We build water-treatment and dosing skids in PVC pipe and need an air-actuated ball valve that shuts a line without an operator.
It must come complete, with its air control and position signals.

1. Volume is 5,000 a year, at a factory cost of no more than 250 euros each.
2. It takes 2 inch PVC pipe, 60.3 mm outside, cemented in to ASTM D2467. The open waterway is at least 45 mm.
3. The valve lifts out sideways without cutting pipe. One pipe connection arrives made up and the other loose, so that the fitter can cement it first. Pump vibration must not undo them.
4. The line carries water and dilute acids or alkalis at 20 °C. Its relief valve is set at 10 bar. No metal may touch the liquid.
5. If air or electricity fails, the valve closes against full line pressure and stays closed.
6. Plant air is 6 bar at the least; its relief valve is set at 8 bar. Our fittings are G1/4.
7. The controller gives 24 V DC, 5 W at most. With power off and air on, a fitter must be able to open the valve.
8. Each end position gives a volt-free changeover contact for 24 V signals. "Shut" must not be reported while liquid can pass. The position also shows at the valve without power. The signal enclosure is IP65, with two M20 x 1.5 cable entries.
9. Each end position adjusts by at least 3 degrees either way.
10. Our spares must fit: ISO 5211 F07 with a 17 mm square under the actuator, and VDI/VDE 3845 on its side (24 x 32 mm) and top (80 x 30 mm).
11. Duty is about 20 cycles a day for ten years, in damp rooms that are hosed down.
12. It fits within 250 mm along the pipe, 430 mm along the stem and 160 mm across, and weighs no more than 10 kg, so that one fitter can carry it.

**Design reasoning**

**Torque comes first**

Three cases size the drive. The valve must close against 10 bar with no air, open on 6 bar of air, and survive 8 bar on a ball that sticks shut. I estimate 24 N m to close on full line pressure and 13 N m to turn a free ball; both need testing.

**Getting out of the line**

Flanges would do, but a 2 inch flange is about 152 mm across, nearly the whole width allowed, and needs four bolts an end. I choose unions. A nut with a 97 x 2.5 mm thread pulls a flat-faced connector onto an O-ring in the valve's end, so the valve slides out sideways. One nut and connector are fitted; an identical pair travels loose, outside this assembly. An acetal lock on the body has a springy pawl for each nut. The pawl drops between teeth on the nut's rim, to hold it against vibration.

**A ball that seals before it stops**

The waterway is 50 mm and the ball 79 mm. The mouth of its bore reaches 42.5 degrees from the bore's axis, and the seats begin 39.3 degrees from the pipe's. That leaves 90 - 42.5 - 39.3 = 8 degrees of overlap when shut. The ball floats, so line pressure pushes it into the downstream PTFE seat. An EPDM O-ring behind each seat takes up wear. One seat sits in the body, the other in a carrier that screws in after the ball.

The body is PVC. At 10 bar its plain wall carries 1 MPa x 41.5 / 5.5 = 7.5 MPa.

**Dry metal inside a plastic stem**

At 8 bar the jammed case is 65 N m, as worked out below. A stem wholly of PVC can't carry that through an 11 mm square, and bare steel would be wetted. So PVC is moulded over a steel insert, whose square stands above the two stem O-rings. On the 10.9 mm square as cut, shear is 65,000 / (0.208 x 10.9³) = 241 MPa. Stainless 303 yields in shear at roughly half that, so the insert is 420, hardened to 28 HRC. The stem goes in from inside the body, and its shoulder keeps pressure from blowing it out.

**Closing with nothing connected**

An air reservoir could close the valve, but it leaks down and then holds nothing. Springs keep their force. Two pistons with racks drive one pinion from opposite sides, so their side forces balance. A single piston of equal torque needs a 106 mm bore. With the same walls and air valve, that makes 126 + 34.5 = 160.5 mm across, over the limit.

The bore is 75 mm and the pinion's pitch radius 13.5 mm:

- Air gives 2 x 4,418 mm² x 0.1 MPa x 13.5 mm = 11.9 N m a bar, or 72 N m at 6 bar.
- Each piston has two nested springs, together about 35 N/mm. Compressed 32.5 mm when shut, they give 2 x 35 x 32.5 x 13.5 = 31 N m.
- The 21.2 mm stroke raises that to 51 N m when open, which leaves 21 N m of air torque for the ball.
- A 70 mm bore would give only 62 N m, less than the 64 N m of springs and ball.
- A ball stuck shut at 8 bar sees 95.4 - 30.7 = 65 N m.

A cam on the pinion meets an M8 stop bolt at each end. At 8 bar the open stop takes 45 N m / 13.5 mm = 3.3 kN, about 90 MPa in the bolt.

The actuator's body is extruded aluminium: about 5,200 mm² x 157 mm is 2.2 kg before drilling. Steel would add 4 kg and endanger the 10 kg limit.

**Five watts and wet rooms**

A coil pulling the spool directly would work against a spring of 19 to 31 N over 7 mm, too much for 5 W. A 4 W coil instead lifts a plunger 0.9 mm off a 1.5 mm orifice, and pilot air on a 24 mm piston shifts the spool. A quarter turn of the override lifts the same plunger by hand.

A plate under the air valve blanks its second outlet and leads the actuator's own exhaust to the spring rooms, so they don't draw in damp air.

**Signals from the shaft**

A shaft driven by the pinion's slot carries two cams, which press two microswitches, and a printed indicator under a clear dome. The shut switch is set to trip about 4 degrees from shut, inside the 8 degrees over which the ball seals. The cams sit on 44-tooth splines and are set in steps of 8.2 degrees.

**What 5,000 a year pays for**

- Body, carrier, connectors and nuts are moulded in PVC, with draft and cored walls; the threads are turned.
- The ball's 14.5 mm wall would mould with voids, so it is turned from tube.
- End caps, pistons and signal box are die cast in A380. The cost aim settles this: a cap cut from solid starts as a 0.95 kg block and ends mostly as swarf.
- The actuator's body is one extruded section with its air passage along the length. Its bore has 15 degree lead-ins for the piston O-rings.
- The pinion is hobbed from C45, with hardened teeth and nickel plate. The stop cam is sintered.
- The air valve's body, pilot block and spring cover are sawn from one 28 x 41 mm aluminium bar.
- The adapter between valve and actuator is moulded in glass-filled PP; the box's bracket is bent from 2 mm steel.

Armature, coil, switches, terminal strip, seals and screws are bought.

**Putting it together**

The first seat, stem, ball and carrier go into the body in turn. In the actuator the top bush and cam go in before the pinion, and turning the pinion winds both pistons in. The 50 mm cap screws reach 38 mm past the cap, so they catch before the springs need their 32.5 mm of compression. Stop bolts follow. The shut actuator, with its adapter, then goes onto the shut valve. The made-up union and its lock, the air valve, and the signal box on its bracket come last.

**Check against the brief**

1. Cost: not costed; quotes must settle it. Die casting, the extrusion and the shared bar serve it.
2. Waterway: met, 50 mm. Pipe: met for D2467's 38.1 mm depth, with 39.5 mm, and 5.5 mm wall. The socket's bore, 60.74 mm at the mouth and 60.06 at the floor, keeps only 0.04 mm inside the standard's ± 0.15, so the mould must aim at 60.63 and 60.17. The wall is thinnest near the socket's floor, where the ring-shaped hollow in the connector's face runs outside it. A hollow 1.5 mm nearer the socket would leave 4.6 mm there, 0.9 mm too little. It therefore begins at a radius of 36 mm, which leaves 4.6 + 1.5 = 6.1 mm, enough to spare for moulding scatter, and takes a little more PVC.
3. Removal: met. Loose connection: met once the second nut and connector are packed with the valve, since this assembly holds only the fitted pair. Resistance to vibration: to be tested.
4. No wetted metal: met; the liquid touches only PVC, PTFE and EPDM. Holding 10 bar: to be tested.
5. Closing unaided: to be tested; 31 N m against an estimated 24.
6. Air: G1/4 supply port met. Opening at 6 bar to be tested, with 21 N m against an estimated 13. Holding 8 bar: to be tested.
7. Power: met, 4 W. Hand opening: to be tested.
8. Two changeover contacts, visible position and two M20 x 1.5 entries: met. The shut signal's timing is to be tested on each unit. IP65 is to be tested, with glands in place of the transport plugs.
9. Adjustment: met, 5 degrees either way, which is 1.2 mm of bolt travel, against 3; at shut the signal allows only about 4 early.
10. Standard faces: met, F07 with a 17 mm square, 24 x 32 mm and 80 x 30 mm.
11. Ten years' duty in hosed-down rooms: to be tested.
12. Size: met, 226 x 385 x 144 mm without cable glands, which have 160 - 84.5 - 46 = 29.5 mm at the box. Mass: estimated at 8 kg, to be weighed.

Some weak spots stay open. A jam at 8 bar presses the tips of the stem's tongue to about 47 MPa and can yield the corners, so stem and ball need inspecting afterwards; before release they need a stronger plastic, or the air a 6 bar regulator. The switches read the pinion, not the ball, so a broken stem could still signal "shut". A flow switch in the line would tell; the buyer must be asked. If the shut stop ends the travel more than about 4 degrees early, the shut switch no longer trips, and the cam's next step would trip it too soon; a finer spline is needed. The lock's pawls have no backstop and must get one. The bracket's M4 screws hold in 2 mm of tapped sheet, which needs weld nuts. The box suits 24 V signals only; mains would need an insulating sheet.

design.py (build123d, millimetres) builds the pieces and their assembly, and ends with product, the parts list, where each made piece names the folder of its shop programs. Its other words: bodies: what moves as one, the first standing still; joins: how the copies of a body hold; joints: a tree, each at 0 in the pose drawn; holds_by: the pair that keeps a setting, or hand, or load; stops: copies that meet at the end of a range; couples: gears, screws, belts and cables; followers: pushed along until they touch; springs: their two ends; cables: drawn only; order: each copy with the way it comes from, and how far; show: about six seconds of the product at work; stands: false if it is held, hung or bolted down; mounted: what a wall, door or bench holds; limbs: a latch, tab or flap that bends as part of its piece; yearly: how many are made in a year; spec: the ratings, loads, sizes and flows of such a product; turn: leaves its place by turning. Part 1 of 3:

FILE: design.py
"""2 inch PVC true-union ball valve with spring-return air actuator, solenoid valve and switch box."""
from functools import cache
from math import acos, cos, degrees, hypot, pi, radians, sin, tan

from build123d import *


# Sizes hold for the unit upright: X along the pipe, Y toward the solenoid valve, Z up the stem,
# from the middle of the actuator's bore. Turned outlines are lists of (radius, length).
PITCH = {2: 0.4, 2.5: 0.45, 3: 0.5, 4: 0.7, 5: 0.8, 6: 1, 8: 1.25}
QUADRANTS = [(1, 1), (-1, 1), (-1, -1), (1, -1)]
F05 = [(25 * cos(pi / 4) * i, 25 * sin(pi / 4) * j) for i, j in QUADRANTS]  # ISO 5211, M6
F07 = [(35 * cos(pi / 4) * i, 35 * sin(pi / 4) * j) for i, j in QUADRANTS]  # ISO 5211, M8

# Valve, from the middle of the ball
VALVE_Z = -163
BORE_R, BALL_R, MOUTH_R, BALL_FLAT, SLOT_FLOOR, TONGUE, TONGUE_R = 25, 39.5, 1, 34.5, 28, 12, 19.5
BALL_FACE = ((BALL_R - MOUTH_R) ** 2 - (BORE_R + MOUTH_R) ** 2) ** 0.5 + MOUTH_R
BODY_R, BODY_END, CHAMBER_R, STEM_FLAT = 47, 55, 41, 38.4
UNION_D, UNION_PITCH, UNION_FROM, UNION_TO = 97, 2.5, 28, 51
FLUTE_DEPTH, FLUTE_TIP, FLUTE_ANGLE = 1.45, 0.63, 60  # 0.2 under the nut's thread on the diameter
CARRIER_D, CARRIER_PITCH, CARRIER_SEAL_R, CARRIER_THREAD = 86, 2, 41.5, 45
SEAT_R, SEAT_FRONT, SEAT_BACK = 32, 24, 33.5
SEAT_GLAND = [(26.8, SEAT_BACK), (26.8, SEAT_BACK + 2), (30.2, SEAT_BACK + 2), (30.2, SEAT_BACK)]
UNION_GLAND = [(27.3, BODY_END), (27.3, BODY_END - 2.3), (31.4, BODY_END - 2.3), (31.4, BODY_END)]
NECK_R, NECK_TOP, LOBE_R, NECK_DRAFT, LOBE_DRAFT = 24.4, 85, 6, 0.5, 0.6
NECK_ROOT, NECK_FLOOR, NECK_SCREW_Z, NUT_SLOT = 30, 44, 73, (13.2, 20.6)
STEM_D, STEM_HEAD_R, STEM_LEAD, STEM_RINGS = 22, 16, 1.3, (46, 54)
INSERT_D, BLADE, STEM_SQUARE, STEM_SHOULDER, STEM_TOP = 14, 8, 11, NECK_TOP + 1, NECK_TOP + 15
PAD, PAD_TOP, LOCK_H, STUD_HEAD_D = (28, 29), 51, 7, 5
PAD_POCKET, PAD_FLOOR, STUD_D, STUD_HEAD_H = (16.6, 23), 46, 3, 1.6
STUD_TOP = PAD_TOP + LOCK_H - STUD_HEAD_H
NUT_R, NUT_FACE, NUT_RIM, NUT_END, NUT_RIBS, NUT_TEETH = 59.5, 29, 35, 74, 16, 56
NUT_RELIEF, FLANGE_BACK = (53, 58), 68
SOCKET_R, CONNECTOR_END = 38, 98
PIPE_R, PIPE_TAPER, PIPE_DEPTH = 30.2, 0.17, 39.5  # socket for 2 inch pipe, ASTM D2467
ADAPTER_FOOT, ADAPTER_ROOF, ADAPTER_SEAT = 61, 6, 28
H = NUT_R

# Actuator
CYLINDER_R, HALF_L, TOP, BACK_Y, NAMUR_Y, NAMUR_Z = 37.5, 78.5, 54, -45, 50, 23
BODY_OUTLINE = [(37, TOP, 2), (44, 49, 0.6), (44, 47.5, 0.6), (NAMUR_Y, 47, 2), (NAMUR_Y, 1, 1), (45, 0, 1), (45, -22, 20),
                (39.5, -TOP, 5), (-39.5, -TOP, 5), (BACK_Y, -22, 20), (BACK_Y, 37, 10), (-38.5, TOP, 4)]  # Y, Z, corner radius
CAP_SCREWS = [(33 * i, 46.5 * j) for i, j in QUADRANTS]
CAP_OUTLINE = [(38, TOP), (47, 36), (47, -20), (39.5, -TOP)]
CAP_T, CAP_H, CAP_R, CAP_WALL = 10, 34.5, 41, 4.5
AIRWAY, AIRWAY_D, CAP_SEAL_R, CAP_SEAL_LOOP, GLAND_W, GLAND_H = (34, 28), 4, 41, 5.5, 2.8, 1.55
CYLINDER_LEAD, AIR_NOTCH = (15, 4.5, 4), 2  # lead-in: angle, depth, radius; the notch ends before the piston's O-ring touches it
PORT_X, PORT_DEPTH, PORT_SHIFT = 12, 9, 3.5  # NAMUR solenoid face, VDI/VDE 3845
G14, G18 = (13.157, 1.337, 11.8), (9.728, 0.907, 8.8)
NAMUR_HOLES = [(PORT_X * i, 16 * j) for i, j in QUADRANTS]
TOP_HOLES = [(40 * i, 15 * j) for i, j in QUADRANTS]  # NAMUR top face, VDI/VDE 3845
MODULE, TEETH, FACE, BACKLASH = 1.5, 18, 17, 0.1
PITCH_R, TOOTH = MODULE * TEETH / 2, pi * MODULE
STROKE = PITCH_R * pi / 2
JOURNAL_D, LAND_D, COLLAR_D, BUSH_D, BUSH_TOP, TOP_LEAD, END_PLAY = 22, 22.4, 34, 30, 46.5, 1.3, 0.3
GUIDE_DEPTH, COLLAR_R = 1.55, COLLAR_D / 2 - 0.15  # from bore to groove floor: a guide ring's wall, and room for anodising and nickel
CAM_Z, CAM_T, CAM_R, SPLINE_FLAT, STOP_X, STOP_L = 18.5, 9, 18, 11.7, 13.5, 35  # the cam turns all round in the bore
STOP_Z, STOP_GLAND = CAM_Z + CAM_T / 2, (10.5, 1.1)  # the O-ring overfills its seat, so the washer crushes it into the thread
ISO_DEPTH, CAP_THREAD, TOP_THREAD, NAMUR_THREAD, STOP_THREAD, PINION_THREAD = 12, 40, 9, 8.3, 26, 12  # depths of tapped holes
PINION_TOP, DRIVE_SLOT = TOP + 20, 4  # NAMUR shaft end, VDI/VDE 3845
DRIVE_SQUARE, DRIVE_DEPTH, PINION_RINGS, PINION_GUIDE = 17, 19, (50.5, -42), -50.5  # ISO 5211 square
CROWN_X, PISTON_T, CROWN_T, PISTON_RING, PISTON_GUIDE, SPIGOT = 29, 16, 6, 4.5, 9.5, 27
RACK_L, RACK_BACK, RACK_GAPS, SHOE = 55, 33.5, 9, (14, 20)
SHOE_X = -45
SPRING_L = HALF_L + CAP_H - CAP_WALL - CROWN_X - CROWN_T
OUTER_SPRING, INNER_SPRING = (6.5, 62, 4.5, 106), (4.5, 42, 7, 106)  # wire, outside, coils, free length

# Solenoid valve, from the middle of the spool's bore
PLATE_L, PLATE_T = 60, 6.5
BLOCK_H, BLOCK_W, SOL_END, PILOT_END, COVER_T, NOTCH_DEPTH = 28, 41, 31.5, -68, 11.5, 6.5
SOL_Y = NAMUR_Y + PLATE_T + BLOCK_H / 2
SOL_SCREWS = [NAMUR_HOLES[0], NAMUR_HOLES[2]]
SPOOL_D, WAIST_D, SPOOL_TRAVEL, SPOOL_SEALS, SEAL_W, LAND_W = 14, 9.6, 7, (-15.5, 8.5, 22.5), 1.6, 6
# Supply air passes through the hollow spool to its end, and returns it together with the spring
SPOOL_END, HOLLOW_D, HOLLOW_FLOOR, BLEED_D = SOL_END - SPOOL_TRAVEL, 7.2, -3, 2
SPOOL_SPRING, SPRING_POCKET, COVER_GLAND = (1, 6.6, 30, 56), 10, (9, 2, 1.15)  # groove: middle radius, width, depth
SPOOL_SPRING_L = SOL_END + SPRING_POCKET - HOLLOW_FLOOR
HEAD_D, HEAD_L, HEAD_FLOOR, HEAD_GROOVE = 24, 8.5, -47, (18, 3.2)  # the loose pilot piston
OUTLET, SUPPLY_D, EXHAUST_X, EXHAUST_HOLE_X, BREATHER = (3, 8, 8.8), 7, 21.5, 19, (21.5, -10.5)
# Each port ends in an undercut (middle, width) with ramped flanks, so that no seal touches a port's edge
UNDERCUTS, UNDERCUT_H, RAMP = [(-EXHAUST_HOLE_X, 5), (-PORT_X, 5), (0, 9.6), (PORT_X, 5), (EXHAUST_HOLE_X, 5)], 0.6, 1.3
END_SCREWS, FEED, CODING_PIN = [(9, 16), (-9, -16)], (0, 15.5), NAMUR_HOLES[3]
CROSS_X, CROSS_Z, BALL_SEAT, OVERRIDE_X = -51, 9, (2.45, 2.3), -58.5
PILOT_FLOOR, NOZZLE, PLUNGER_LIFT, PLUNGER_GAP = -53.5, (2.5, 0.4), 0.9, 0.2
ECCENTRIC, ECCENTRIC_R, OVERRIDE_FLAT, OVERRIDE_RING = PLUNGER_LIFT + PLUNGER_GAP, 1.2, 2.8, 9.5
OVERRIDE_PIN, PIN_GROOVE = (OVERRIDE_X + OVERRIDE_FLAT + 1.03, 15), 2.2
TUBE_THREAD, TUBE_TAP, TUBE_GLAND, TUBE_FLANGE = 6.3, 8, (14.6, 0.8), 17
OVERRIDE_BORE, OVERRIDE_MOUTH, OVERRIDE_STEP = 6, 7.5, 12.5  # wider where the pin crosses it, so that the O-ring passes unhurt
OVERRIDE_LEAD = (20, 1.5, 2)  # lead-in from the step to the O-ring's bore: angle, depth, radius
SHIM_T, COIL_L, COIL_NUT_L = 1.5, 29, 8.5

# Bracket and switch box
SHEET, BEND_R, BRACKET_X, BRACKET_W, FOOT_X, FOOT_TOP, LEG_Z, BRIDGE_TOP = 2, 2, 52, 42, 33, 77, 58.5, 83
SIDE_SCREW_Y, SIDE_SCREW_Z = 15, 65
BOX_X, BOX_A, BOX_B, BOX_FLOOR, SEAM, EAR_TOP, EAR_R, WALL = 11.75, 55.5, 45, 90, 112.5, 117.5, 7, 3
EARS = [(BOX_X + 48.75 * i, 38.5 * j) for i, j in QUADRANTS]
BOWL = [(2.5, 110.5), (4.5, 103.5), (8.5, 97.5), (13.5, 93), (19, BOX_FLOOR)]  # inset from the rim, Z
CROWN = [(BOX_X, 55, 44.5, 117), (10.5, 50.5, 40.5, 122.5), (7, 43, 35.5, 126), (2.5, 35, 30, 128)]  # middle, half sizes, Z
ENTRY_X, ENTRY_Z, ENTRY_Y, ENTRY_R, ENTRY_DEPTH, ENTRY_REACH = 46, 99.5, 46, 14, 10, 24
ENTRIES = [Location((ENTRY_X, i * ENTRY_Y, ENTRY_Z), (-90 * i, 0, 0)) for i in (1, -1)]
SHAFT_D, SHAFT_TIP_D, TIP_T, TIP_BEVEL, SHAFT_STEP, SHAFT_TOP, SHAFT_RINGS = 12, 8, 3, 1, 131, 155, (91.5, 122)
HUB_Z, HUB_PLAY, CLIP_T, SWITCH_Z, SWITCH_AT, SWITCH_T, PRESSED = (86, 97), 0.3, 1.1, 99, (-21.1, 5), 6.4, 8.8
# The cams sit on fine splines, and a spring holds them apart: pushed off its spline, a cam can be set tooth by tooth
CAM_H, CAM_ENDS, CAM_BASE_R, CAM_NOSE, CAM_SPRING = 5.7, (HUB_Z[1] + HUB_PLAY + CLIP_T, 112.4), 9.8, (3, 12.75), (1, 16.2, 3, 17)
SPLINE_M, SPLINE_TEETH, SPLINE_L = 0.3, 44, 2.2
SPLINE_R, CAM_SPRING_L, CAM_PUSH = SPLINE_M * SPLINE_TEETH / 2, CAM_ENDS[1] - CAM_ENDS[0] - 2 * SPLINE_L, CAM_ENDS[1] - CAM_ENDS[0] - 2 * CAM_H
SWITCH_SCREWS = [(SWITCH_AT[0], SWITCH_AT[1] + y) for y in (-4.75, 4.75)]
STRIP_X, STRIP_Z, EARTH = 26, 101, (47, 0)
STRIP_SCREWS = [(STRIP_X, y) for y in (-24, 24)]
DOME_Z, DOME_R, DOME_CENTRE, DOME_FLANGE, DOME_SEAL_R = 129, 29, 4, 2.5, 29.75
DOME_SCREWS = [(25.25 * i, 25.25 * j) for i, j in QUADRANTS]
MASK_R, INDICATOR_R = 27, 25
LABEL, LABEL_DEPTH = [(34, 21), (62, 29), (65, 0), (38, 0)], 0.4  # half of the label's recess: two corners, the middles of its two arcs

LOW = (Align.CENTER, Align.CENTER, Align.MIN)
HIGH = (Align.CENTER, Align.CENTER, Align.MAX)
CUT = Mode.SUBTRACT


def turned(outline, axis=Axis.Z):
    """A solid of revolution from (radius, length) points."""
    points = [(r, 0, a) if axis == Axis.Z else (a, r, 0) for r, a in outline]
    return Solid.revolve(Face(Wire.make_polygon(points)), 360, axis)


def post(r, start, end, draft=1.0):
    """A round post or core pin along Z, which narrows from start to end."""
    return turned([(0, start), (r, start), (r - abs(end - start) * tan(radians(draft)), end), (0, end)])


def groove(outer, root, start, width):
    """The four points of a square groove in a turned outline."""
    return [(outer, start), (root, start), (root, start + width), (outer, start + width)]


def tapped(d, depth, pitch=None, drill=None):
    """A tapped hole down from Z = 0, drilled two pitches deeper."""
    pitch = pitch or PITCH[d]
    r, deep = (drill or round(d - pitch + 0.01, 1)) / 2, depth + 2 * pitch
    return turned([(0, 0), (d / 2, 0), (d / 2, -depth), (r, -depth), (r, -deep), (0, -deep)])


def lead_in(d, depth=1):
    """The 30 degree mouth of a bore that an O-ring enters, down from Z = 0."""
    return turned([(0, 0), (d / 2 + depth * tan(pi / 6), 0), (d / 2, -depth), (0, -depth)])


def rounded_lead_in(d, angle, depth, radius):
    """A slender mouth that is rounded into its bore (ISO 3601-2), down from Z = 0."""
    with BuildPart() as mouth:
        with BuildSketch(Plane.XZ) as section:
            Polygon((0, 0), (0, -depth - 1), (d / 2, -depth - 1), (d / 2, -depth), (d / 2 + depth * tan(radians(angle)), 0), align=None)
            fillet(section.vertices().sort_by_distance((d / 2, -depth))[0], radius)
        revolve()
    return mouth.part


def barrel(x, a, b, z, corner, bulge=(4.5, 5.5)):
    """A rounded oblong with bulging sides, 2a by 2b."""
    u, v = a - bulge[0], b - bulge[1]
    with BuildSketch() as outline:
        with BuildLine():
            for i in (1, -1):
                ThreePointArc((u * i, -v), (a * i, 0), (u * i, v))
                ThreePointArc((-u, v * i), (0, b * i), (u, v * i))
        make_face()
        fillet(outline.vertices(), corner)
    return Pos(x, 0, z) * outline.face()


def belt(r, small_r, centre):
    """The outline of a belt round a circle at the origin and a smaller one at centre."""
    far = hypot(*centre)
    turn, lean = Vector(1, 0).get_signed_angle(Vector(*centre), Vector(0, 0, 1)), acos((r - small_r) / far)
    big, small = (r * cos(lean), r * sin(lean)), (far + small_r * cos(lean), small_r * sin(lean))
    with BuildSketch() as outline:
        with BuildLine():
            a = ThreePointArc(big, (-r, 0), (big[0], -big[1]))
            b = ThreePointArc(small, (far + small_r, 0), (small[0], -small[1]))
            Line(a @ 0, b @ 0)
            Line(a @ 1, b @ 1)
        make_face()
    return Rot(0, 0, turn) * outline.face()


def gear_outline(root, tip_r, play, flank=Spline):
    """The pinion's involute teeth, one of them on +X; play thickens each flank."""
    base = PITCH_R * cos(radians(20))
    involute = lambda r: degrees(tan(acos(base / r)) - acos(base / r))
    half = lambda r: 90 / TEETH + degrees(play / PITCH_R) + involute(PITCH_R) - involute(r)
    radii = [base + (tip_r - base) * (k / 4) ** 1.5 for k in range(5)]
    polar = lambda r, a: (r * cos(radians(a)), r * sin(radians(a)))
    with BuildSketch() as outline:
        with BuildLine():
            for a in range(0, 360, 360 // TEETH):
                for side in (1, -1):
                    Line(polar(root, a + side * half(base)), polar(base, a + side * half(base)))
                    flank([polar(r, a + side * half(r)) for r in radii])
                RadiusArc(polar(tip_r, a + half(tip_r)), polar(tip_r, a - half(tip_r)), tip_r)
                RadiusArc(polar(root, a + 360 / TEETH - half(base)), polar(root, a + half(base)), root)
        make_face()
    return outline.face()


# ---------------------------------------------------------------- Valve

def union_land(stock=0.0):
    r = UNION_D / 2 + stock
    return [(BODY_R, UNION_FROM - 1.5 - stock), (r, UNION_FROM), (r, UNION_TO), (BODY_R, UNION_TO + 1.5 + stock)]


def flipped(outline):
    return [(r, -a) for r, a in reversed(outline)]


# The cored ring round the waterway of the closed end
END_CORE = [(32.7, BODY_END), (32.9, 40), (36.3, 36.5), (36.5, 28.5), (41.3, 28.5), (41.8, BODY_END)]
CARRIER_BORE = [(CARRIER_D / 2 - 0.54 * CARRIER_PITCH, BODY_END), (CARRIER_D / 2 - 0.54 * CARRIER_PITCH, 39.5),
                (CARRIER_SEAL_R, 38), (CARRIER_SEAL_R, SEAT_FRONT), (CHAMBER_R - 0.5, SEAT_FRONT)]


@cache
def valve_body_moulding(stock=0.4):
    closed_end = [(SEAT_R - 0.1, SEAT_BACK), *SEAT_GLAND[::-1], (BORE_R, SEAT_BACK), (BORE_R + 0.3, BODY_END), *UNION_GLAND, *END_CORE]
    chamber = [(0, -SEAT_FRONT), (CHAMBER_R - 0.65, -SEAT_FRONT), (CHAMBER_R + 0.1, BODY_END), (0, BODY_END)]
    with BuildPart() as body:
        add(post(NECK_R, NECK_ROOT, NECK_TOP, NECK_DRAFT))
        with Locations(*F05):
            add(post(LOBE_R, NECK_ROOT, NECK_TOP, LOBE_DRAFT))
        with BuildSketch(Plane.XY.offset(NECK_TOP)):  # notches in the neck's ring
            with Locations((0, NECK_R), (0, -NECK_R)):
                Rectangle(12.6, 14.8)
        extrude(amount=NECK_FLOOR - 1 - NECK_TOP, taper=0.6, mode=CUT)
        add(turned([(0, -BODY_END), (BODY_R, -BODY_END), *flipped(union_land(stock)), *union_land(stock), (BODY_R, BODY_END), (0, BODY_END)], Axis.X))
        with BuildSketch(Plane.XY.offset(NECK_TOP)):  # pockets between the ring and the stem's boss
            Circle(NECK_R - 3.9)
            Circle(STEM_D / 2 + 4, mode=CUT)
            Rectangle(2 * NECK_R, 15, mode=CUT)
        extrude(amount=NECK_FLOOR - NECK_TOP, taper=0.6, mode=CUT)
        for width, floor in ((10.25, NECK_SCREW_Z - 4.2), (8, NECK_FLOOR)):  # two nuts wedge in the slots' draft
            with BuildSketch(Plane.XY.offset(NECK_TOP)):
                with PolarLocations(sum(NUT_SLOT) / 2, 2):
                    Rectangle(NUT_SLOT[1] - NUT_SLOT[0], width)
            extrude(amount=floor - NECK_TOP, taper=0.6, mode=CUT)
        with Locations(*F05):
            add(post(2.75, NECK_TOP, NECK_FLOOR - 1, 0.55), mode=CUT)
        with BuildSketch():  # pad for the nut lock
            with Locations((0, PAD_TOP)):
                Rectangle(PAD[0], 12, align=(Align.CENTER, Align.MAX))
        extrude(amount=PAD[1] / 2, both=True, taper=0.6)
        with BuildSketch():
            with Locations((-10, PAD_TOP + 1), (10, PAD_TOP + 1)):
                Rectangle(3, 5)
        extrude(amount=11.5, both=True, taper=0.6)
        with BuildSketch(Plane.ZX.offset(PAD_TOP)):
            Rectangle(*PAD_POCKET[::-1])
        extrude(amount=PAD_FLOOR - PAD_TOP, taper=1, mode=CUT)
        with Locations(Plane.ZX):  # the stud that holds the nut lock, as long as it is before staking
            add(post(STUD_D / 2 + 1.2, PAD_FLOOR, PAD_TOP, 1))
            add(post(STUD_D / 2 + 0.09, PAD_TOP, STUD_TOP + STUD_HEAD_H * (STUD_HEAD_D / STUD_D) ** 2, 0.6))
        with BuildPart(mode=CUT):
            add(turned(chamber, Axis.X))
            with Locations((-BODY_END, 0, STEM_FLAT)):  # the flat that the stem's shoulder bears on
                Box(BODY_END + NUT_SLOT[1] + 1, 40, 10, align=(Align.MIN, Align.CENTER, Align.MIN), mode=CUT)
        add(turned(flipped([(0, 0), (SEAT_R, 0), (SEAT_R, SEAT_FRONT), *closed_end, (42, BODY_END + 1), (0, BODY_END + 1)]), Axis.X), mode=CUT)
        add(post(STEM_D / 2 - 0.2, NECK_TOP, NECK_ROOT, 0.5) if stock else post(STEM_D / 2, NECK_TOP, NECK_ROOT, 0), mode=CUT)
    return body.part


def valve_body_unstaked():
    top = FLUTE_TIP / 2 + (FLUTE_DEPTH + 0.1) * tan(radians(FLUTE_ANGLE / 2))
    r, start = UNION_D / 2, UNION_FROM - UNION_PITCH
    with BuildPart() as flute:  # one turn of the bare union thread
        with BuildSketch(Plane.XZ):
            Polygon((r - FLUTE_DEPTH, -FLUTE_TIP / 2), (r + 0.1, -top), (r + 0.1, top), (r - FLUTE_DEPTH, FLUTE_TIP / 2), align=None)
        sweep(path=Edge.make_helix(UNION_PITCH, UNION_PITCH, r), is_frenet=True)
    with BuildPart() as body:
        add(valve_body_moulding(0))
        add(turned([(0, SEAT_FRONT), (0, BODY_END), *CARRIER_BORE], Axis.X), mode=CUT)
        add(turned([(0, CARRIER_THREAD - 2), (CARRIER_D / 2, CARRIER_THREAD - 2), (CARRIER_D / 2, BODY_END), (0, BODY_END)], Axis.X), mode=CUT)
        with Locations(Location((0, 0, STEM_FLAT), (180, 0, 0))):
            add(lead_in(STEM_D, STEM_LEAD), mode=CUT)
        with Locations((0, 0, NECK_SCREW_Z)):
            Cylinder(3.3, 2 * NECK_R, rotation=(0, 90, 0), mode=CUT)  # for the adapter's two screws
        with Locations(*[Location((start + k * UNION_PITCH, 0, 0), (0, 90, 0)) for k in range(11)]):
            add(flute.part, mode=CUT)
    return body.part


def make_valve_body():
    with BuildPart() as body:
        add(valve_body_unstaked())
        with Locations(Plane.ZX.offset(STUD_TOP)):
            Cylinder(STUD_D, 10, align=LOW, mode=CUT)
            Cylinder(STUD_HEAD_D / 2, STUD_HEAD_H, align=LOW)
    return body.part


def make_ball():
    with BuildPart() as ball:
        Sphere(BALL_R)
        Cylinder(BORE_R, 2 * BALL_R, mode=CUT)
        fillet(ball.edges().filter_by(lambda e: e.is_closed), MOUTH_R)
        with Locations(Location((0, BALL_FLAT, 0), (-90, 0, 0))):
            Box(2 * BALL_R, 2 * BALL_R, 10, align=LOW, mode=CUT)
            Box(2 * BALL_R, TONGUE + 0.2, BALL_FLAT - SLOT_FLOOR, align=HIGH, mode=CUT)
    return ball.part

def make_seat():
    with BuildPart() as seat:
        add(turned([(BORE_R, SEAT_FRONT + 1), (SEAT_R - 0.2, SEAT_FRONT + 1), (SEAT_R - 0.2, SEAT_BACK), (BORE_R, SEAT_BACK)]))
        Sphere(BALL_R, mode=CUT)
    return seat.part


CARRIER_RING = 33
CARRIER_OUTSIDE = [(CARRIER_SEAL_R - 0.7, SEAT_FRONT + 1), (CARRIER_SEAL_R - 0.1, SEAT_FRONT + 2.5), *groove(CARRIER_SEAL_R - 0.1, 39, CARRIER_RING - 2, 4),
                   (CARRIER_SEAL_R - 0.1, CARRIER_THREAD - 1.6), (CARRIER_D / 2, CARRIER_THREAD), (CARRIER_D / 2, BODY_END - 1.3), (CARRIER_D / 2 - 1.3, BODY_END)]


def make_seat_carrier(outside=CARRIER_OUTSIDE):
    with BuildPart() as carrier:
        add(turned([(SEAT_R, SEAT_FRONT + 1), *outside, *UNION_GLAND[::-1], (BORE_R + 0.3, BODY_END), (BORE_R, SEAT_BACK), *SEAT_GLAND, (SEAT_R - 0.1, SEAT_BACK)]))
        add(turned([(34.5, SEAT_FRONT + 1), (34.6, SEAT_FRONT + 6), (36.9, SEAT_FRONT + 6), (37, SEAT_FRONT + 1)]), mode=CUT)
        with BuildSketch(Plane.XY.offset(BODY_END)):  # pockets for the key that screws it in
            Circle(36.5)
            Circle(32.7, mode=CUT)
            with PolarLocations(0, 3):
                Rectangle(80, 3, mode=CUT)
        extrude(amount=-19, taper=1, mode=CUT)
    return carrier.part


STEM_R, STEM_UNDER = STEM_D / 2 - 0.05, BALL_FLAT + 0.5
STEM_JOURNAL = [(STEM_HEAD_R - 1.5, STEM_FLAT - 1), (STEM_R, STEM_FLAT - 1), *[p for z in STEM_RINGS for p in groove(STEM_R, 9, z - 1.7, 3.4)],
                (STEM_R, NECK_TOP - 1), (STEM_R - 1, NECK_TOP)]
BLADE_TOP = STEM_UNDER + 1.5
INSERT_OUTLINE = [(0, SLOT_FLOOR + 2.5), (TONGUE_R - 2.5, SLOT_FLOOR + 2.5), (TONGUE_R - 2.5, STEM_UNDER - 2), (STEM_HEAD_R - 2, STEM_UNDER), (10, STEM_UNDER),
                  (INSERT_D / 2, STEM_FLAT + 1), (INSERT_D / 2, STEM_TOP - 1), (INSERT_D / 2 - 1, STEM_TOP), (0, STEM_TOP)]


@cache
def make_stem_insert():
    with BuildPart() as insert:  # carries the torque from its square to a blade inside the stem's tongue, and stays dry
        add(turned(INSERT_OUTLINE))
        with Locations(*[(0, i * (BLADE + TONGUE_R) / 2, BLADE_TOP) for i in (1, -1)]):
            Box(2 * TONGUE_R, TONGUE_R, 10, align=HIGH, mode=CUT)
        with Locations((0, 0, STEM_SHOULDER)), PolarLocations(STEM_SQUARE / 2 - 0.05 + 2.5, 4):
            Box(5, 20, 20, align=LOW, mode=CUT)
    return insert.part


def make_stem(journal=STEM_JOURNAL):
    with BuildPart() as stem:
        add(turned([(0, STEM_UNDER), (STEM_HEAD_R, STEM_UNDER), (STEM_HEAD_R - 0.1, STEM_UNDER + 1), *journal, (0, NECK_TOP)]))
        with BuildSketch(Plane.XY.offset(STEM_UNDER)):
            Circle(TONGUE_R)
            Rectangle(2 * TONGUE_R + 1, TONGUE, mode=Mode.INTERSECT)
        extrude(amount=SLOT_FLOOR + 0.5 - STEM_UNDER, taper=0.5)
        add(make_stem_insert(), mode=CUT)
    return stem.part


NUT_BORE_R = UNION_D / 2 - 0.54 * UNION_PITCH


@cache
def nut_moulding():
    with BuildPart() as rib:
        with BuildSketch(Plane.YZ.offset(50)):
            Polygon((-7, NUT_RIM), (7, NUT_RIM), (6.7, 56), (2, 71.5), (-2, 71.5), (-6.7, 56), align=None)
        extrude(amount=12)
        add(turned([(0, NUT_RIM), (NUT_R - 0.4, NUT_RIM), (NUT_R - 1, 58), (NUT_R - 2, 67), (NUT_R - 4.5, 72), (0, 72)]), mode=Mode.INTERSECT)
    with BuildPart() as nut:
        add(turned([(NUT_BORE_R + 0.25, NUT_FACE), (NUT_R - 0.1, NUT_FACE), (NUT_R, NUT_RIM), (55, NUT_RIM), (54.5, NUT_END), (SOCKET_R + 1, NUT_END),
                    (SOCKET_R + 0.8, FLANGE_BACK), (NUT_BORE_R - 0.15, FLANGE_BACK)]))
        fillet(nut.faces().sort_by(Axis.Z)[-1].outer_wire().edges(), 4)
        with PolarLocations(0, NUT_RIBS):
            add(rib.part)
        with BuildSketch(Plane.XY.offset(NUT_FACE)):  # each rib is cored
            with PolarLocations(52.4, NUT_RIBS):
                SlotOverall(9, 3.8, rotation=90)
        extrude(amount=FLANGE_BACK - NUT_FACE - 2, taper=0.55, mode=CUT)
        with BuildSketch(Plane.XY.offset(NUT_FACE)):
            with PolarLocations(NUT_R - 2.6, NUT_TEETH, 180 / NUT_TEETH):
                Rectangle(4.4, 3.6)
        extrude(amount=-3.5, taper=10)
    return nut.part


def make_union_nut():
    with BuildPart() as nut:
        add(nut_moulding())
        add(turned([(0, NUT_FACE), (UNION_D / 2, NUT_FACE), (UNION_D / 2, NUT_RELIEF[0]), (UNION_D / 2 + 0.3, NUT_RELIEF[0]),
                    (UNION_D / 2 + 0.3, NUT_RELIEF[1]), (0, NUT_RELIEF[1])]), mode=CUT)
    return nut.part


def make_end_connector():
    floor = CONNECTOR_END - PIPE_DEPTH
    with BuildPart() as connector:
        add(turned([(BORE_R, BODY_END), (46, BODY_END), (46.2, FLANGE_BACK), (SOCKET_R + 0.3, FLANGE_BACK), (SOCKET_R, CONNECTOR_END - 1), (SOCKET_R - 1, CONNECTOR_END),
                    (PIPE_R + 1.2, CONNECTOR_END), (PIPE_R + PIPE_TAPER, CONNECTOR_END - 1), (PIPE_R - PIPE_TAPER, floor), (BORE_R + 0.1, floor)]))
        add(turned([(36, BODY_END), (36.3, FLANGE_BACK - 5), (40.7, FLANGE_BACK - 5), (41, BODY_END)]), mode=CUT)  # cored, clear of the socket's wall
    return connector.part


def make_nut_lock():
    ear, pawl = 19, [(11.6, -14.3), (14, -14.3), (25.2, -1.6), (27, -0.2), (27, 0.3), (24.7, 0.6)]
    with BuildPart() as lock:
        for z, d in ((0, 0), (LOCK_H, 0.12)):
            with BuildSketch(Plane.XY.offset(z)) as plate:
                half = [(PAD[0] / 2 - d, PAD[1] / 2 - d), (7.5 - d, PAD[1] / 2 - d), (3.5 - d, 23.5 - d)]
                half += [(-x, y) for x, y in half[::-1]]
                Polygon(*half, *[(-x, -y) for x, y in half], align=None)
                fillet(plate.vertices(), 2.8)
        loft()
        with BuildSketch():  # two springy pawls, which ratchet as a nut is tightened; a thumb on the post frees them
            with PolarLocations(0, 2):
                Polygon(*pawl, align=None)
        extrude(amount=5.5, taper=1)
        with BuildSketch():
            with PolarLocations(0, 2):
                with Locations((20.5, -5)):
                    RectangleRounded(3.2, 6, 1, rotation=-40)
        extrude(amount=12, taper=1)
        with BuildSketch():  # hollow, to sit over the pad's rails
            Rectangle(23.4, 24)
            Rectangle(9, 30)
            Circle(STUD_D / 2 + 2.6, mode=CUT)
        extrude(amount=LOCK_H - 2.5, taper=1, mode=CUT)
        add(post(STUD_D / 2 + 0.25, LOCK_H, 0, 0.6), mode=CUT)
        add(post(3.6, LOCK_H, LOCK_H - STUD_HEAD_H, 5), mode=CUT)
        with Locations((0, ear), (0, -ear)):
            add(post(2.2, LOCK_H, 0), mode=CUT)
        with Locations((10.4, -6.5)):
            add(post(1, LOCK_H, LOCK_H - 1.5), mode=CUT)
    return lock.part


ADAPTER_TOP = -TOP - VALVE_Z
ADAPTER_SHAPE = [(37.5, 32, ADAPTER_FOOT, 8, (3, 10)), (40.5, 37, 71, 10, (4, 12)), (44, 43, 98, 20, (7.5, 12)), (50, 45.5, ADAPTER_TOP, 24, (9, 13))]  # half sizes, Z, corner, bulge


@cache
def adapter_moulding():
    wall, under = 3.5, ADAPTER_TOP - ADAPTER_ROOF
    with BuildPart() as adapter:
        loft([barrel(0, *row) for row in ADAPTER_SHAPE], ruled=True)
        with BuildPart(mode=CUT):  # hollow toward the actuator, round a ribbed tower
            loft([barrel(0, a - wall, b - wall, z + wall * (z == ADAPTER_FOOT), r - wall, s) for a, b, z, r, s in ADAPTER_SHAPE], ruled=True)
            add(post(NECK_R + 3.8, ADAPTER_FOOT, ADAPTER_TOP, 3.5), mode=CUT)
            with Locations(*F05):
                add(post(LOBE_R + 3.1, ADAPTER_FOOT, ADAPTER_TOP, 0.6), mode=CUT)
            for size, top in (((3.5, 100), ADAPTER_TOP), ((2 * ADAPTER_SEAT + 0.8, 14), NECK_SCREW_Z + 7.5)):  # ribs; pads for the cross screws
                with BuildSketch(Plane.XY.offset(ADAPTER_FOOT)):
                    Rectangle(*size)
                extrude(amount=top - ADAPTER_FOOT, taper=0.6, mode=CUT)
        add(post(NECK_R + 0.02, NECK_ROOT, NECK_TOP, NECK_DRAFT), mode=CUT)  # the socket seats on the neck's taper, without play
        add(turned([(0, NECK_TOP), (NECK_R - 2.6, NECK_TOP), (NECK_R - 3.2, under + 2), (14, under + 2), (13.8, ADAPTER_TOP), (0, ADAPTER_TOP)]), mode=CUT)
        with Locations(*F05):
            add(post(LOBE_R + 0.05, NECK_ROOT, under, LOBE_DRAFT), mode=CUT)
            add(post(4.15, under, ADAPTER_TOP), mode=CUT)
    return adapter.part


def make_adapter():
    with BuildPart() as adapter:
        add(adapter_moulding())
        with Locations(*[Location((i * ADAPTER_SEAT, 0, NECK_SCREW_Z), (0, 90 * i, 0)) for i in (1, -1)]):
            Cylinder(6.25, 20, align=LOW, mode=CUT)  # two screws clamp the socket to the valve's neck
            Cylinder(3.3, 8, align=HIGH, mode=CUT)
    return adapter.part


COUPLING_L = ADAPTER_TOP - STEM_SHOULDER + 0.5
COUPLING_OUTLINE = [(0, 0), (12.5, 0), (13, 0.5), (13, COUPLING_L), (11, COUPLING_L), (11, COUPLING_L + DRIVE_DEPTH - 2), (10, COUPLING_L + DRIVE_DEPTH - 1), (0, COUPLING_L + DRIVE_DEPTH - 1)]


def make_coupling():
    with BuildPart() as coupling:
        add(turned(COUPLING_OUTLINE))
        Cylinder(STEM_SQUARE / 2 + 0.25, 20, align=LOW, mode=CUT)
        Box(STEM_SQUARE, STEM_SQUARE, 15, align=LOW, mode=CUT)
        with Locations((0, 0, COUPLING_L)), PolarLocations(DRIVE_SQUARE / 2 - 0.05 + 2.5, 4):
            Box(5, 24, 20, align=LOW, mode=CUT)
    return coupling.part


# ---------------------------------------------------------------- Actuator

def body_section(stock=0.0):
    with BuildSketch() as section:
        Polygon(*[p[:2] for p in BODY_OUTLINE[::-1]], align=None)
        for y, z, r in BODY_OUTLINE:
            fillet(section.vertices().sort_by_distance((y, z))[0], r)
        if stock:
            Rectangle(68, 2 * (TOP + stock))
        Circle(CYLINDER_R - stock, mode=CUT)
        with Locations(AIRWAY):
            Circle(AIRWAY_D / 2, mode=CUT)
    return section.face()


def cap_seal_line(offset=0.0):
    return belt(CAP_SEAL_R + offset, CAP_SEAL_LOOP + offset, AIRWAY)


def make_actuator_body():
    end, side = Plane.YZ.offset(HALF_L), Plane((0, NAMUR_Y, NAMUR_Z), (1, 0, 0), (0, 1, 0))
    with BuildPart() as cuts:  # each end: seal groove, notch from the airway to the spring room, screws
        with BuildSketch(end):
            add(cap_seal_line(GLAND_W / 2))
            add(cap_seal_line(-GLAND_W / 2), mode=CUT)
        extrude(amount=-GLAND_H)
        with BuildSketch(end):
            SlotCenterPoint(Vector(AIRWAY) * 0.82, AIRWAY, AIRWAY_D)
        extrude(amount=-AIR_NOTCH)
        with Locations(end), Locations(*CAP_SCREWS):
            add(tapped(8, CAP_THREAD))
        with Locations(end):
            add(rounded_lead_in(2 * CYLINDER_R, *CYLINDER_LEAD))
    with BuildPart() as body:
        extrude(Plane.YZ * body_section(), HALF_L, both=True)
        add(cuts.part, mode=CUT)
        add(cuts.part.mirror(Plane.YZ), mode=CUT)
        add(turned([(0, -TOP), (COLLAR_D / 2, -TOP), (COLLAR_D / 2, 0), (BUSH_D / 2, 0), (BUSH_D / 2, BUSH_TOP), (LAND_D / 2, BUSH_TOP), (LAND_D / 2, TOP), (0, TOP)]), mode=CUT)
        with Locations(Location((0, 0, BUSH_TOP), (180, 0, 0))):
            add(lead_in(LAND_D, TOP_LEAD), mode=CUT)
        with Locations(*[(x, y, TOP) for x, y in TOP_HOLES]):
            add(tapped(5, TOP_THREAD), mode=CUT)
        with Locations(Location((0, 0, -TOP), (180, 0, 0))):
            add(lead_in(COLLAR_D), mode=CUT)
            with Locations(*F05):
                add(tapped(6, ISO_DEPTH), mode=CUT)
            with Locations(*F07):
                add(tapped(8, ISO_DEPTH), mode=CUT)
        with Locations(side):
            with Locations(*NAMUR_HOLES):
                add(tapped(5, NAMUR_THREAD), mode=CUT)
            with Locations((PORT_X, 0), (-PORT_X, 0)):
                add(tapped(G14[0], PORT_DEPTH, *G14[1:]), mode=CUT)
            with Locations((PORT_X, PORT_SHIFT)):  # port A, to the room between the pistons
                Cylinder(AIRWAY_D / 2, 22, align=HIGH, mode=CUT)
            with Locations((-PORT_X, -PORT_SHIFT)):  # port B, to the airway
                Cylinder(AIRWAY_D / 2, NAMUR_Y - AIRWAY[0], align=HIGH, mode=CUT)
        with Locations(*[Location((x, BACK_Y, STOP_Z), (90, 0, 0)) for x in (STOP_X, -STOP_X)]):
            CounterBoreHole(4, STOP_GLAND[0] / 2, STOP_GLAND[1], STOP_THREAD)  # stop bolts and their O-rings
    return body.part


def make_end_cap():
    floor = CAP_H - CAP_WALL
    with BuildPart() as cap:
        with BuildSketch() as flange:
            Polygon(*CAP_OUTLINE[::-1], *[(-y, z) for y, z in CAP_OUTLINE], align=None)
            fillet(flange.vertices(), 5)
        extrude(amount=CAP_T, taper=1.5)
        fillet(cap.faces().sort_by(Axis.Z)[-1].edges(), 1.2)
        with BuildSketch(Plane.XY.offset(CAP_T)) as moat:  # the flange is cored between its rim and the screws' bosses
            Polygon(*CAP_OUTLINE[::-1], *[(-y, z) for y, z in CAP_OUTLINE], align=None)
            offset(amount=-2.8)
            with Locations(*CAP_SCREWS):
                Circle(7.5, mode=CUT)
            fillet(moat.vertices(), 1)
        extrude(amount=-3.5, taper=5, mode=CUT)
        add(post(CAP_R + 0.5, CAP_T - 3.5, CAP_H, 3))
        fillet(cap.faces().sort_by(Axis.Z)[-1].edges(), 3)
        fillet(cap.edges().filter_by_position(Axis.Z, CAP_T - 3.6, CAP_T - 3.4), 0.6)
        with BuildPart(mode=CUT) as room:  # a ring centres the inner spring and six ribs the outer
            ring = INNER_SPRING[1] / 2 - INNER_SPRING[0] - 1.2
            add(turned([(0, -1), (36.6, -1), (35.4, floor), (ring, floor), (ring - 0.4, floor - 4), (ring - 3, floor - 4), (ring - 3.4, floor), (0, floor)]))
            fillet(room.edges().filter_by(GeomType.CIRCLE).filter_by_position(Axis.Z, 1, CAP_H), 1)
            with BuildSketch(Plane.XY.offset(floor)):
                with PolarLocations(OUTER_SPRING[1] / 2 + 1, 6, 30):
                    RectangleRounded(6, 4, 1.5, align=(Align.MIN, Align.CENTER))
            extrude(amount=-7, taper=5, mode=CUT)
        with Locations(*CAP_SCREWS):
            add(post(4.8, CAP_T, -1, 3), mode=CUT)
    return cap.part


PISTON_OUTSIDE = [(CYLINDER_R - 0.7, 0), (CYLINDER_R - 0.2, 0.5), *groove(CYLINDER_R - 0.2, 35, PISTON_RING - 2, 4),
                  *groove(CYLINDER_R - 0.2, CYLINDER_R - GUIDE_DEPTH, PISTON_GUIDE - 0.1, 4.2), (CYLINDER_R - 0.2, PISTON_T)]
FIRST_GAP = 2.5 * TOOTH - CROWN_X


def piston_casting(outside):
    def rack_section(x):
        d, tips = -x * tan(radians(0.7)), PITCH_R - MODULE - 0.4
        half = [(tips + d, FACE + 0.5 - d), (18.5 - d, FACE + 0.5 - d), (19.5 - d, 2.8 - d), (28 + d, 2.8 - d), (29.5 + d, 12 - d), (RACK_BACK + 1.3 - d, 12 - d)]
        return Face(Wire.make_polygon([(x, -y, z) for y, z in half] + [(x, -y, -z) for y, z in half[::-1]]))

    with BuildPart() as piston:
        add(turned([(0, 0), *outside, (32.7, PISTON_T), (32.1, CROWN_T), (16.2, CROWN_T), (15.7, SPIGOT), (12, SPIGOT), (11.2, CROWN_T), (0, CROWN_T)], Axis.X))
        loft([rack_section(0), rack_section(-RACK_L)], ruled=True)
    return piston.part


def make_piston():
    flank = lambda depth: TOOTH / 4 + BACKLASH / 4 - depth * tan(radians(20))
    with BuildPart() as piston:
        add(piston_casting(PISTON_OUTSIDE))
        with BuildSketch():
            with Locations(*[(FIRST_GAP - k * TOOTH, -PITCH_R) for k in range(RACK_GAPS)]):
                Polygon(*[(i * flank(d), -d) for i, d in ((-1, 1.25 * MODULE), (1, 1.25 * MODULE), (1, -2), (-1, -2))], align=None)
        extrude(amount=FACE + 1, both=True, mode=CUT)
        with Locations((SHOE_X, -RACK_BACK - 2, 0)):
            Box(SHOE[0] + 0.1, 4, 30, mode=CUT)
    return piston.part


def make_rack_shoe():
    with BuildPart() as shoe:
        Cylinder(CYLINDER_R - 0.05, SHOE[0], rotation=(0, 90, 0))
        with Locations((0, 0, RACK_BACK)):
            Box(*SHOE, 5, align=LOW, mode=Mode.INTERSECT)
    return shoe.part


CLIP_Z = TOP + 2
PINION_OUTLINE = [(0, 1 - TOP), (COLLAR_R - 0.6, 1 - TOP), (COLLAR_R, 1.6 - TOP),
                  *groove(COLLAR_R, COLLAR_D / 2 - GUIDE_DEPTH, PINION_GUIDE - 0.1, 4.2), *groove(COLLAR_R, 15, PINION_RINGS[1] - 1.7, 3.4),
                  (COLLAR_R, -33), (16, -31), (11.5, -31), (11.5, -FACE), (PITCH_R + MODULE, -FACE), (PITCH_R + MODULE, CAM_Z), (PITCH_R, CAM_Z),
                  (PITCH_R, CAM_Z + CAM_T - 0.8), (PITCH_R - 0.8, CAM_Z + CAM_T), (10.97, CAM_Z + CAM_T), *groove(10.97, 9.1, PINION_RINGS[0] - 1.7, 3.4),
                  *groove(10.97, 10.5, CLIP_Z, 1.3), (10.97, CLIP_Z + 3), (10.2, CLIP_Z + 4), (7.5, CLIP_Z + 4), (7.5, PINION_TOP - 0.5), (7, PINION_TOP), (0, PINION_TOP)]


def make_pinion():
    with BuildPart() as pinion:
        add(turned(PINION_OUTLINE))
        with BuildSketch(Plane.XY.offset(-FACE)):
            Circle(PITCH_R + 2 * MODULE)
            add(gear_outline(PITCH_R - 1.25 * MODULE, PITCH_R + MODULE + 0.1, -BACKLASH / 4), mode=CUT)
        extrude(amount=FACE + CAM_Z + CAM_T, mode=CUT)
        with Locations((0, 0, 1 - TOP)):
            Cylinder(DRIVE_SQUARE / 2 + 0.25, DRIVE_DEPTH + 1.5, align=LOW, mode=CUT)
            Box(DRIVE_SQUARE, DRIVE_SQUARE, DRIVE_DEPTH - 0.5, align=LOW, mode=CUT)
        with Locations((0, 0, PINION_TOP)):
            Box(DRIVE_SLOT, 20, DRIVE_SLOT, align=HIGH, mode=CUT)
            add(tapped(6, PINION_THREAD), mode=CUT)
        with Locations((SPLINE_FLAT, 0, CAM_Z)):  # a flat on the spline lets the stop cam on in one position only
            Box(5, 20, CAM_T, align=(Align.MIN, Align.CENTER, Align.MIN), mode=CUT)
    return pinion.part


def make_stop_cam():
    with BuildPart() as cam:  # splined on the pinion's shortened teeth
        with BuildSketch() as outline:
            Circle(CAM_R)
            with Locations((CAM_R / 2, -CAM_R / 2), (-CAM_R / 2, CAM_R / 2)):
                Rectangle(CAM_R, CAM_R)
            fillet(outline.vertices().filter_by(lambda v: hypot(v.X, v.Y) > CAM_R + 1), 1)
            add(gear_outline(PITCH_R - 0.85 * MODULE, PITCH_R + 0.1, 0.06, Polyline), mode=CUT)
            with Locations((SPLINE_FLAT + 0.1, 0)):
                Rectangle(3, 16, align=(Align.MIN, Align.CENTER))
        extrude(amount=CAM_T)
    return cam.part


BUSH_FOOT = CAM_Z + CAM_T + END_PLAY
BUSH_OUTLINE = [(JOURNAL_D / 2 + 0.03, BUSH_FOOT + 2), (JOURNAL_D / 2 + 1, BUSH_FOOT), (BUSH_D / 2 - 0.04, BUSH_FOOT),
                (BUSH_D / 2 - 0.04, BUSH_TOP - 0.5), (BUSH_D / 2 - 0.5, BUSH_TOP), (JOURNAL_D / 2 + 0.03, BUSH_TOP)]


def make_top_bush():
    with BuildPart() as bush:
        add(turned(BUSH_OUTLINE))
    return bush.part


def make_spring(size, length):
    return make_ring(size[1] - 2 * size[0], size[1], length)

# ---------------------------------------------------------------- Solenoid valve: 5/2, made 3/2 by its function plate

def block(start, end):
    """A length of the solenoid valve's bar."""
    with BuildPart() as bar:
        with BuildSketch(Plane.YZ.offset(start)):
            RectangleRounded(BLOCK_H, BLOCK_W, 0.8)
        extrude(amount=end - start)
    return bar.part


def undercut(x, width):
    r, start, end = SPOOL_D / 2, x - width / 2, x + width / 2
    return [(r, start), (r + UNDERCUT_H, start + RAMP), (r + UNDERCUT_H, end - RAMP), (r, end)]


def make_solenoid_body():
    ends = [Plane.YZ.offset(SOL_END), Plane((-SOL_END, 0, 0), (0, 1, 0), (-1, 0, 0))]
    back, under = Plane((0, 0, -BLOCK_W / 2), (1, 0, 0), (0, 0, -1)), Plane.XZ.offset(BLOCK_H / 2)
    with BuildPart() as body:
        add(block(-SOL_END, SOL_END))
        add(turned([(0, -SOL_END), (SPOOL_D / 2, -SOL_END), *[p for port in UNDERCUTS for p in undercut(*port)], (SPOOL_D / 2, SOL_END), (0, SOL_END)], Axis.X), mode=CUT)
        for end, i in zip(ends, (1, -1)):
            with Locations(end), Locations(*[(y, z * i) for y, z in END_SCREWS]):
                add(tapped(3, 7.5), mode=CUT)
        with Locations(ends[1]):  # pilot feed and the seat of its O-ring
            add(lead_in(SPOOL_D), mode=CUT)
            with Locations((FEED[0], -FEED[1])):
                Cylinder(2.5, 0.95, align=HIGH, mode=CUT)
                Cylinder(1.3, SOL_END - 1.5, align=HIGH, mode=CUT)
        with Locations(back):  # supply and exhausts
            add(tapped(G14[0], 8.5, *G14[1:]), mode=CUT)
            Cylinder(SUPPLY_D / 2, BLOCK_W / 2 + FEED[1] + 1, align=HIGH, mode=CUT)
            with Locations((EXHAUST_X, 0), (-EXHAUST_X, 0)):
                add(tapped(G18[0], 8.5, *G18[1:]), mode=CUT)
            with Locations((EXHAUST_HOLE_X, 0), (-EXHAUST_HOLE_X, 0)):
                Cylinder(1.75, BLOCK_W / 2, align=HIGH, mode=CUT)
        with BuildSketch(under):  # outlets and breather
            with Locations((PORT_X, 0), (-PORT_X, 0)):
                SlotOverall(OUTLET[1], OUTLET[0], rotation=90)
        extrude(amount=-OUTLET[2], mode=CUT)
        with Locations(under):
            with Locations(BREATHER):
                Cylinder(1.5, BLOCK_H / 2, align=HIGH, mode=CUT)
            with Locations(*SOL_SCREWS):
                Cylinder(2.75, BLOCK_H, align=HIGH, mode=CUT)
        with BuildSketch(Plane.XZ.offset(-BLOCK_H / 2)):
            for x, z in SOL_SCREWS:
                SlotCenterPoint((x, 1.5 * z), (x, z), 9)
        extrude(amount=NOTCH_DEPTH, mode=CUT)
    return body.part


def spool_land(x):
    r, start, end = SPOOL_D / 2 - 0.1, x - LAND_W / 2, min(x + LAND_W / 2, SPOOL_END)
    return [(WAIST_D / 2, start), (r, start), *groove(r, WAIST_D / 2, x - SEAL_W / 2 - 0.1, SEAL_W + 0.2), (r, end), (WAIST_D / 2, end)]


SPOOL_OUTLINE = [(0, HEAD_FLOOR + HEAD_L), (WAIST_D / 2, HEAD_FLOOR + HEAD_L), *[p for x in SPOOL_SEALS for p in spool_land(x)][:-1], (0, SPOOL_END)]
HEAD_R = HEAD_D / 2 - 0.15
HEAD_OUTLINE = [(0, HEAD_FLOOR), (HEAD_R, HEAD_FLOOR), *groove(HEAD_R, HEAD_GROOVE[0] / 2, HEAD_FLOOR + 1.6, HEAD_GROOVE[1]), (HEAD_R, HEAD_FLOOR + HEAD_L), (0, HEAD_FLOOR + HEAD_L)]


def make_spool():
    with BuildPart() as spool:
        add(turned(SPOOL_OUTLINE, Axis.X))
        with Locations(Plane.YZ.offset(SPOOL_END)):
            Cylinder(HOLLOW_D / 2, SPOOL_END - HOLLOW_FLOOR, align=HIGH, mode=CUT)
        Cylinder(BLEED_D / 2, WAIST_D, align=LOW, mode=CUT)
    return spool.part


def make_pilot_piston():
    with BuildPart() as piston:  # only its flat face pushes the spool, so the two bores needn't be in line
        add(turned(HEAD_OUTLINE, Axis.X))
    return piston.part


def make_spring_cover():
    r, width, depth = COVER_GLAND
    with BuildPart() as cover:
        add(block(SOL_END, SOL_END + COVER_T))
        with Locations(Plane.YZ.offset(SOL_END)):  # spring pocket and seal groove
            Cylinder(HOLLOW_D / 2, SPRING_POCKET, align=LOW, mode=CUT)
            add(make_ring(2 * r - width, 2 * r + width, depth), mode=CUT)
        with Locations(Plane.YZ.offset(SOL_END + COVER_T)), Locations(*END_SCREWS):
            CounterBoreHole(1.7, 3, 5.5)
    return cover.part


# The pilot feed, and the way in for an outside pilot supply: each drilling (mouth, depth) is shut by a ball on a step
CROSS_DRILLINGS = [(Location((CROSS_X, 0, BLOCK_W / 2)), BLOCK_W / 2 + 0.6), (Location((CROSS_X, BLOCK_H / 2, CROSS_Z), (-90, 0, 0)), BLOCK_H / 2)]


def make_pilot_block():
    with BuildPart() as pilot:
        add(block(PILOT_END, -SOL_END))
        add(turned([(0, PILOT_END), (6, PILOT_END), (6, PILOT_END + TUBE_TAP), (5.5, PILOT_END + TUBE_TAP), (5.5, PILOT_FLOOR + NOZZLE[1]),
                    (NOZZLE[0] / 2, PILOT_FLOOR + NOZZLE[1]), (NOZZLE[0] / 2, PILOT_FLOOR), (0.75, PILOT_FLOOR),
                    (0.75, CROSS_X), (0, CROSS_X)], Axis.X), mode=CUT)  # the plunger's room, its raised seat and orifice
        with Locations(Plane.YZ.offset(PILOT_END)):
            Cylinder(TUBE_GLAND[0] / 2, TUBE_GLAND[1], align=LOW, mode=CUT)
        with Locations(Plane.YZ.offset(-SOL_END)):  # the pilot piston's cylinder
            Cylinder(HEAD_D / 2, -SOL_END - HEAD_FLOOR, align=HIGH, mode=CUT)
            Cylinder(9, 1 - SOL_END - HEAD_FLOOR, align=HIGH, mode=CUT)
            add(lead_in(HEAD_D), mode=CUT)
            with Locations((0, -4)):  # from the plunger's room to the piston
                Cylinder(1, -SOL_END - PILOT_FLOOR, align=HIGH, mode=CUT)
            with Locations(FEED):
                Cylinder(1, -SOL_END - CROSS_X, align=HIGH, mode=CUT)
        for mouth, depth in CROSS_DRILLINGS:
            with Locations(mouth):
                CounterBoreHole(1, BALL_SEAT[0] / 2, BALL_SEAT[1], depth)
        with Locations((OVERRIDE_X, 0, BLOCK_W / 2)):
            CounterBoreHole(OVERRIDE_BORE / 2, 5, 2.5, BLOCK_W / 2)
        with Locations((OVERRIDE_X, 0, 0)):
            add(turned([(0, OVERRIDE_STEP - 0.3 * OVERRIDE_MOUTH), (OVERRIDE_MOUTH / 2, OVERRIDE_STEP), (OVERRIDE_MOUTH / 2, BLOCK_W / 2), (0, BLOCK_W / 2)]), mode=CUT)
        with Locations((OVERRIDE_X, 0, OVERRIDE_STEP)):
            add(rounded_lead_in(OVERRIDE_BORE, *OVERRIDE_LEAD), mode=CUT)
        with Locations(Location((OVERRIDE_PIN[0], -BLOCK_H / 2, OVERRIDE_PIN[1]), (90, 0, 0))):
            Cylinder(1, 19, align=HIGH, mode=CUT)
        with Locations(*[Location((PILOT_END, y, z), (0, -90, 0)) for y, z in END_SCREWS]):
            CounterBoreHole(1.7, 3, 12.5)
    return pilot.part


OVERRIDE_OUTLINE = [(0, 2.7), (2.5, 2.7), (2.5, 5.5), (2.95, 6.3), *groove(2.95, 2, OVERRIDE_RING - 0.85, 1.7), (2.95, OVERRIDE_STEP + 0.2),
                    (3.7, OVERRIDE_STEP + 0.2), (3.7, BLOCK_W / 2 - 2.5), (4.75, BLOCK_W / 2 - 2.5), (4.75, BLOCK_W / 2 + 0.2), (4.45, BLOCK_W / 2 + 0.5), (0, BLOCK_W / 2 + 0.5)]


def make_override():
    with BuildPart() as override:
        add(turned(OVERRIDE_OUTLINE))
        with BuildSketch(Plane.XY.offset(5.5)):  # a quarter turn brings the eccentric tip to its dead centre under the plunger
            Circle(3)
            with Locations((0, -ECCENTRIC)):
                Circle(ECCENTRIC_R, mode=CUT)
        extrude(amount=-3, mode=CUT)
        with BuildSketch(Plane.XY.offset(OVERRIDE_PIN[1])):  # the pin's groove ends in two flats, the stops for off and on
            Circle(5)
            with Locations((OVERRIDE_FLAT, OVERRIDE_FLAT)):
                RectangleRounded(12, 12, OVERRIDE_FLAT, align=(Align.MAX, Align.MAX), mode=CUT)
        extrude(amount=PIN_GROOVE / 2, both=True, mode=CUT)
        with Locations((0, 0, BLOCK_W / 2 + 0.5)):
            Box(1, 12, 1.5, align=HIGH, mode=CUT)
    return override.part
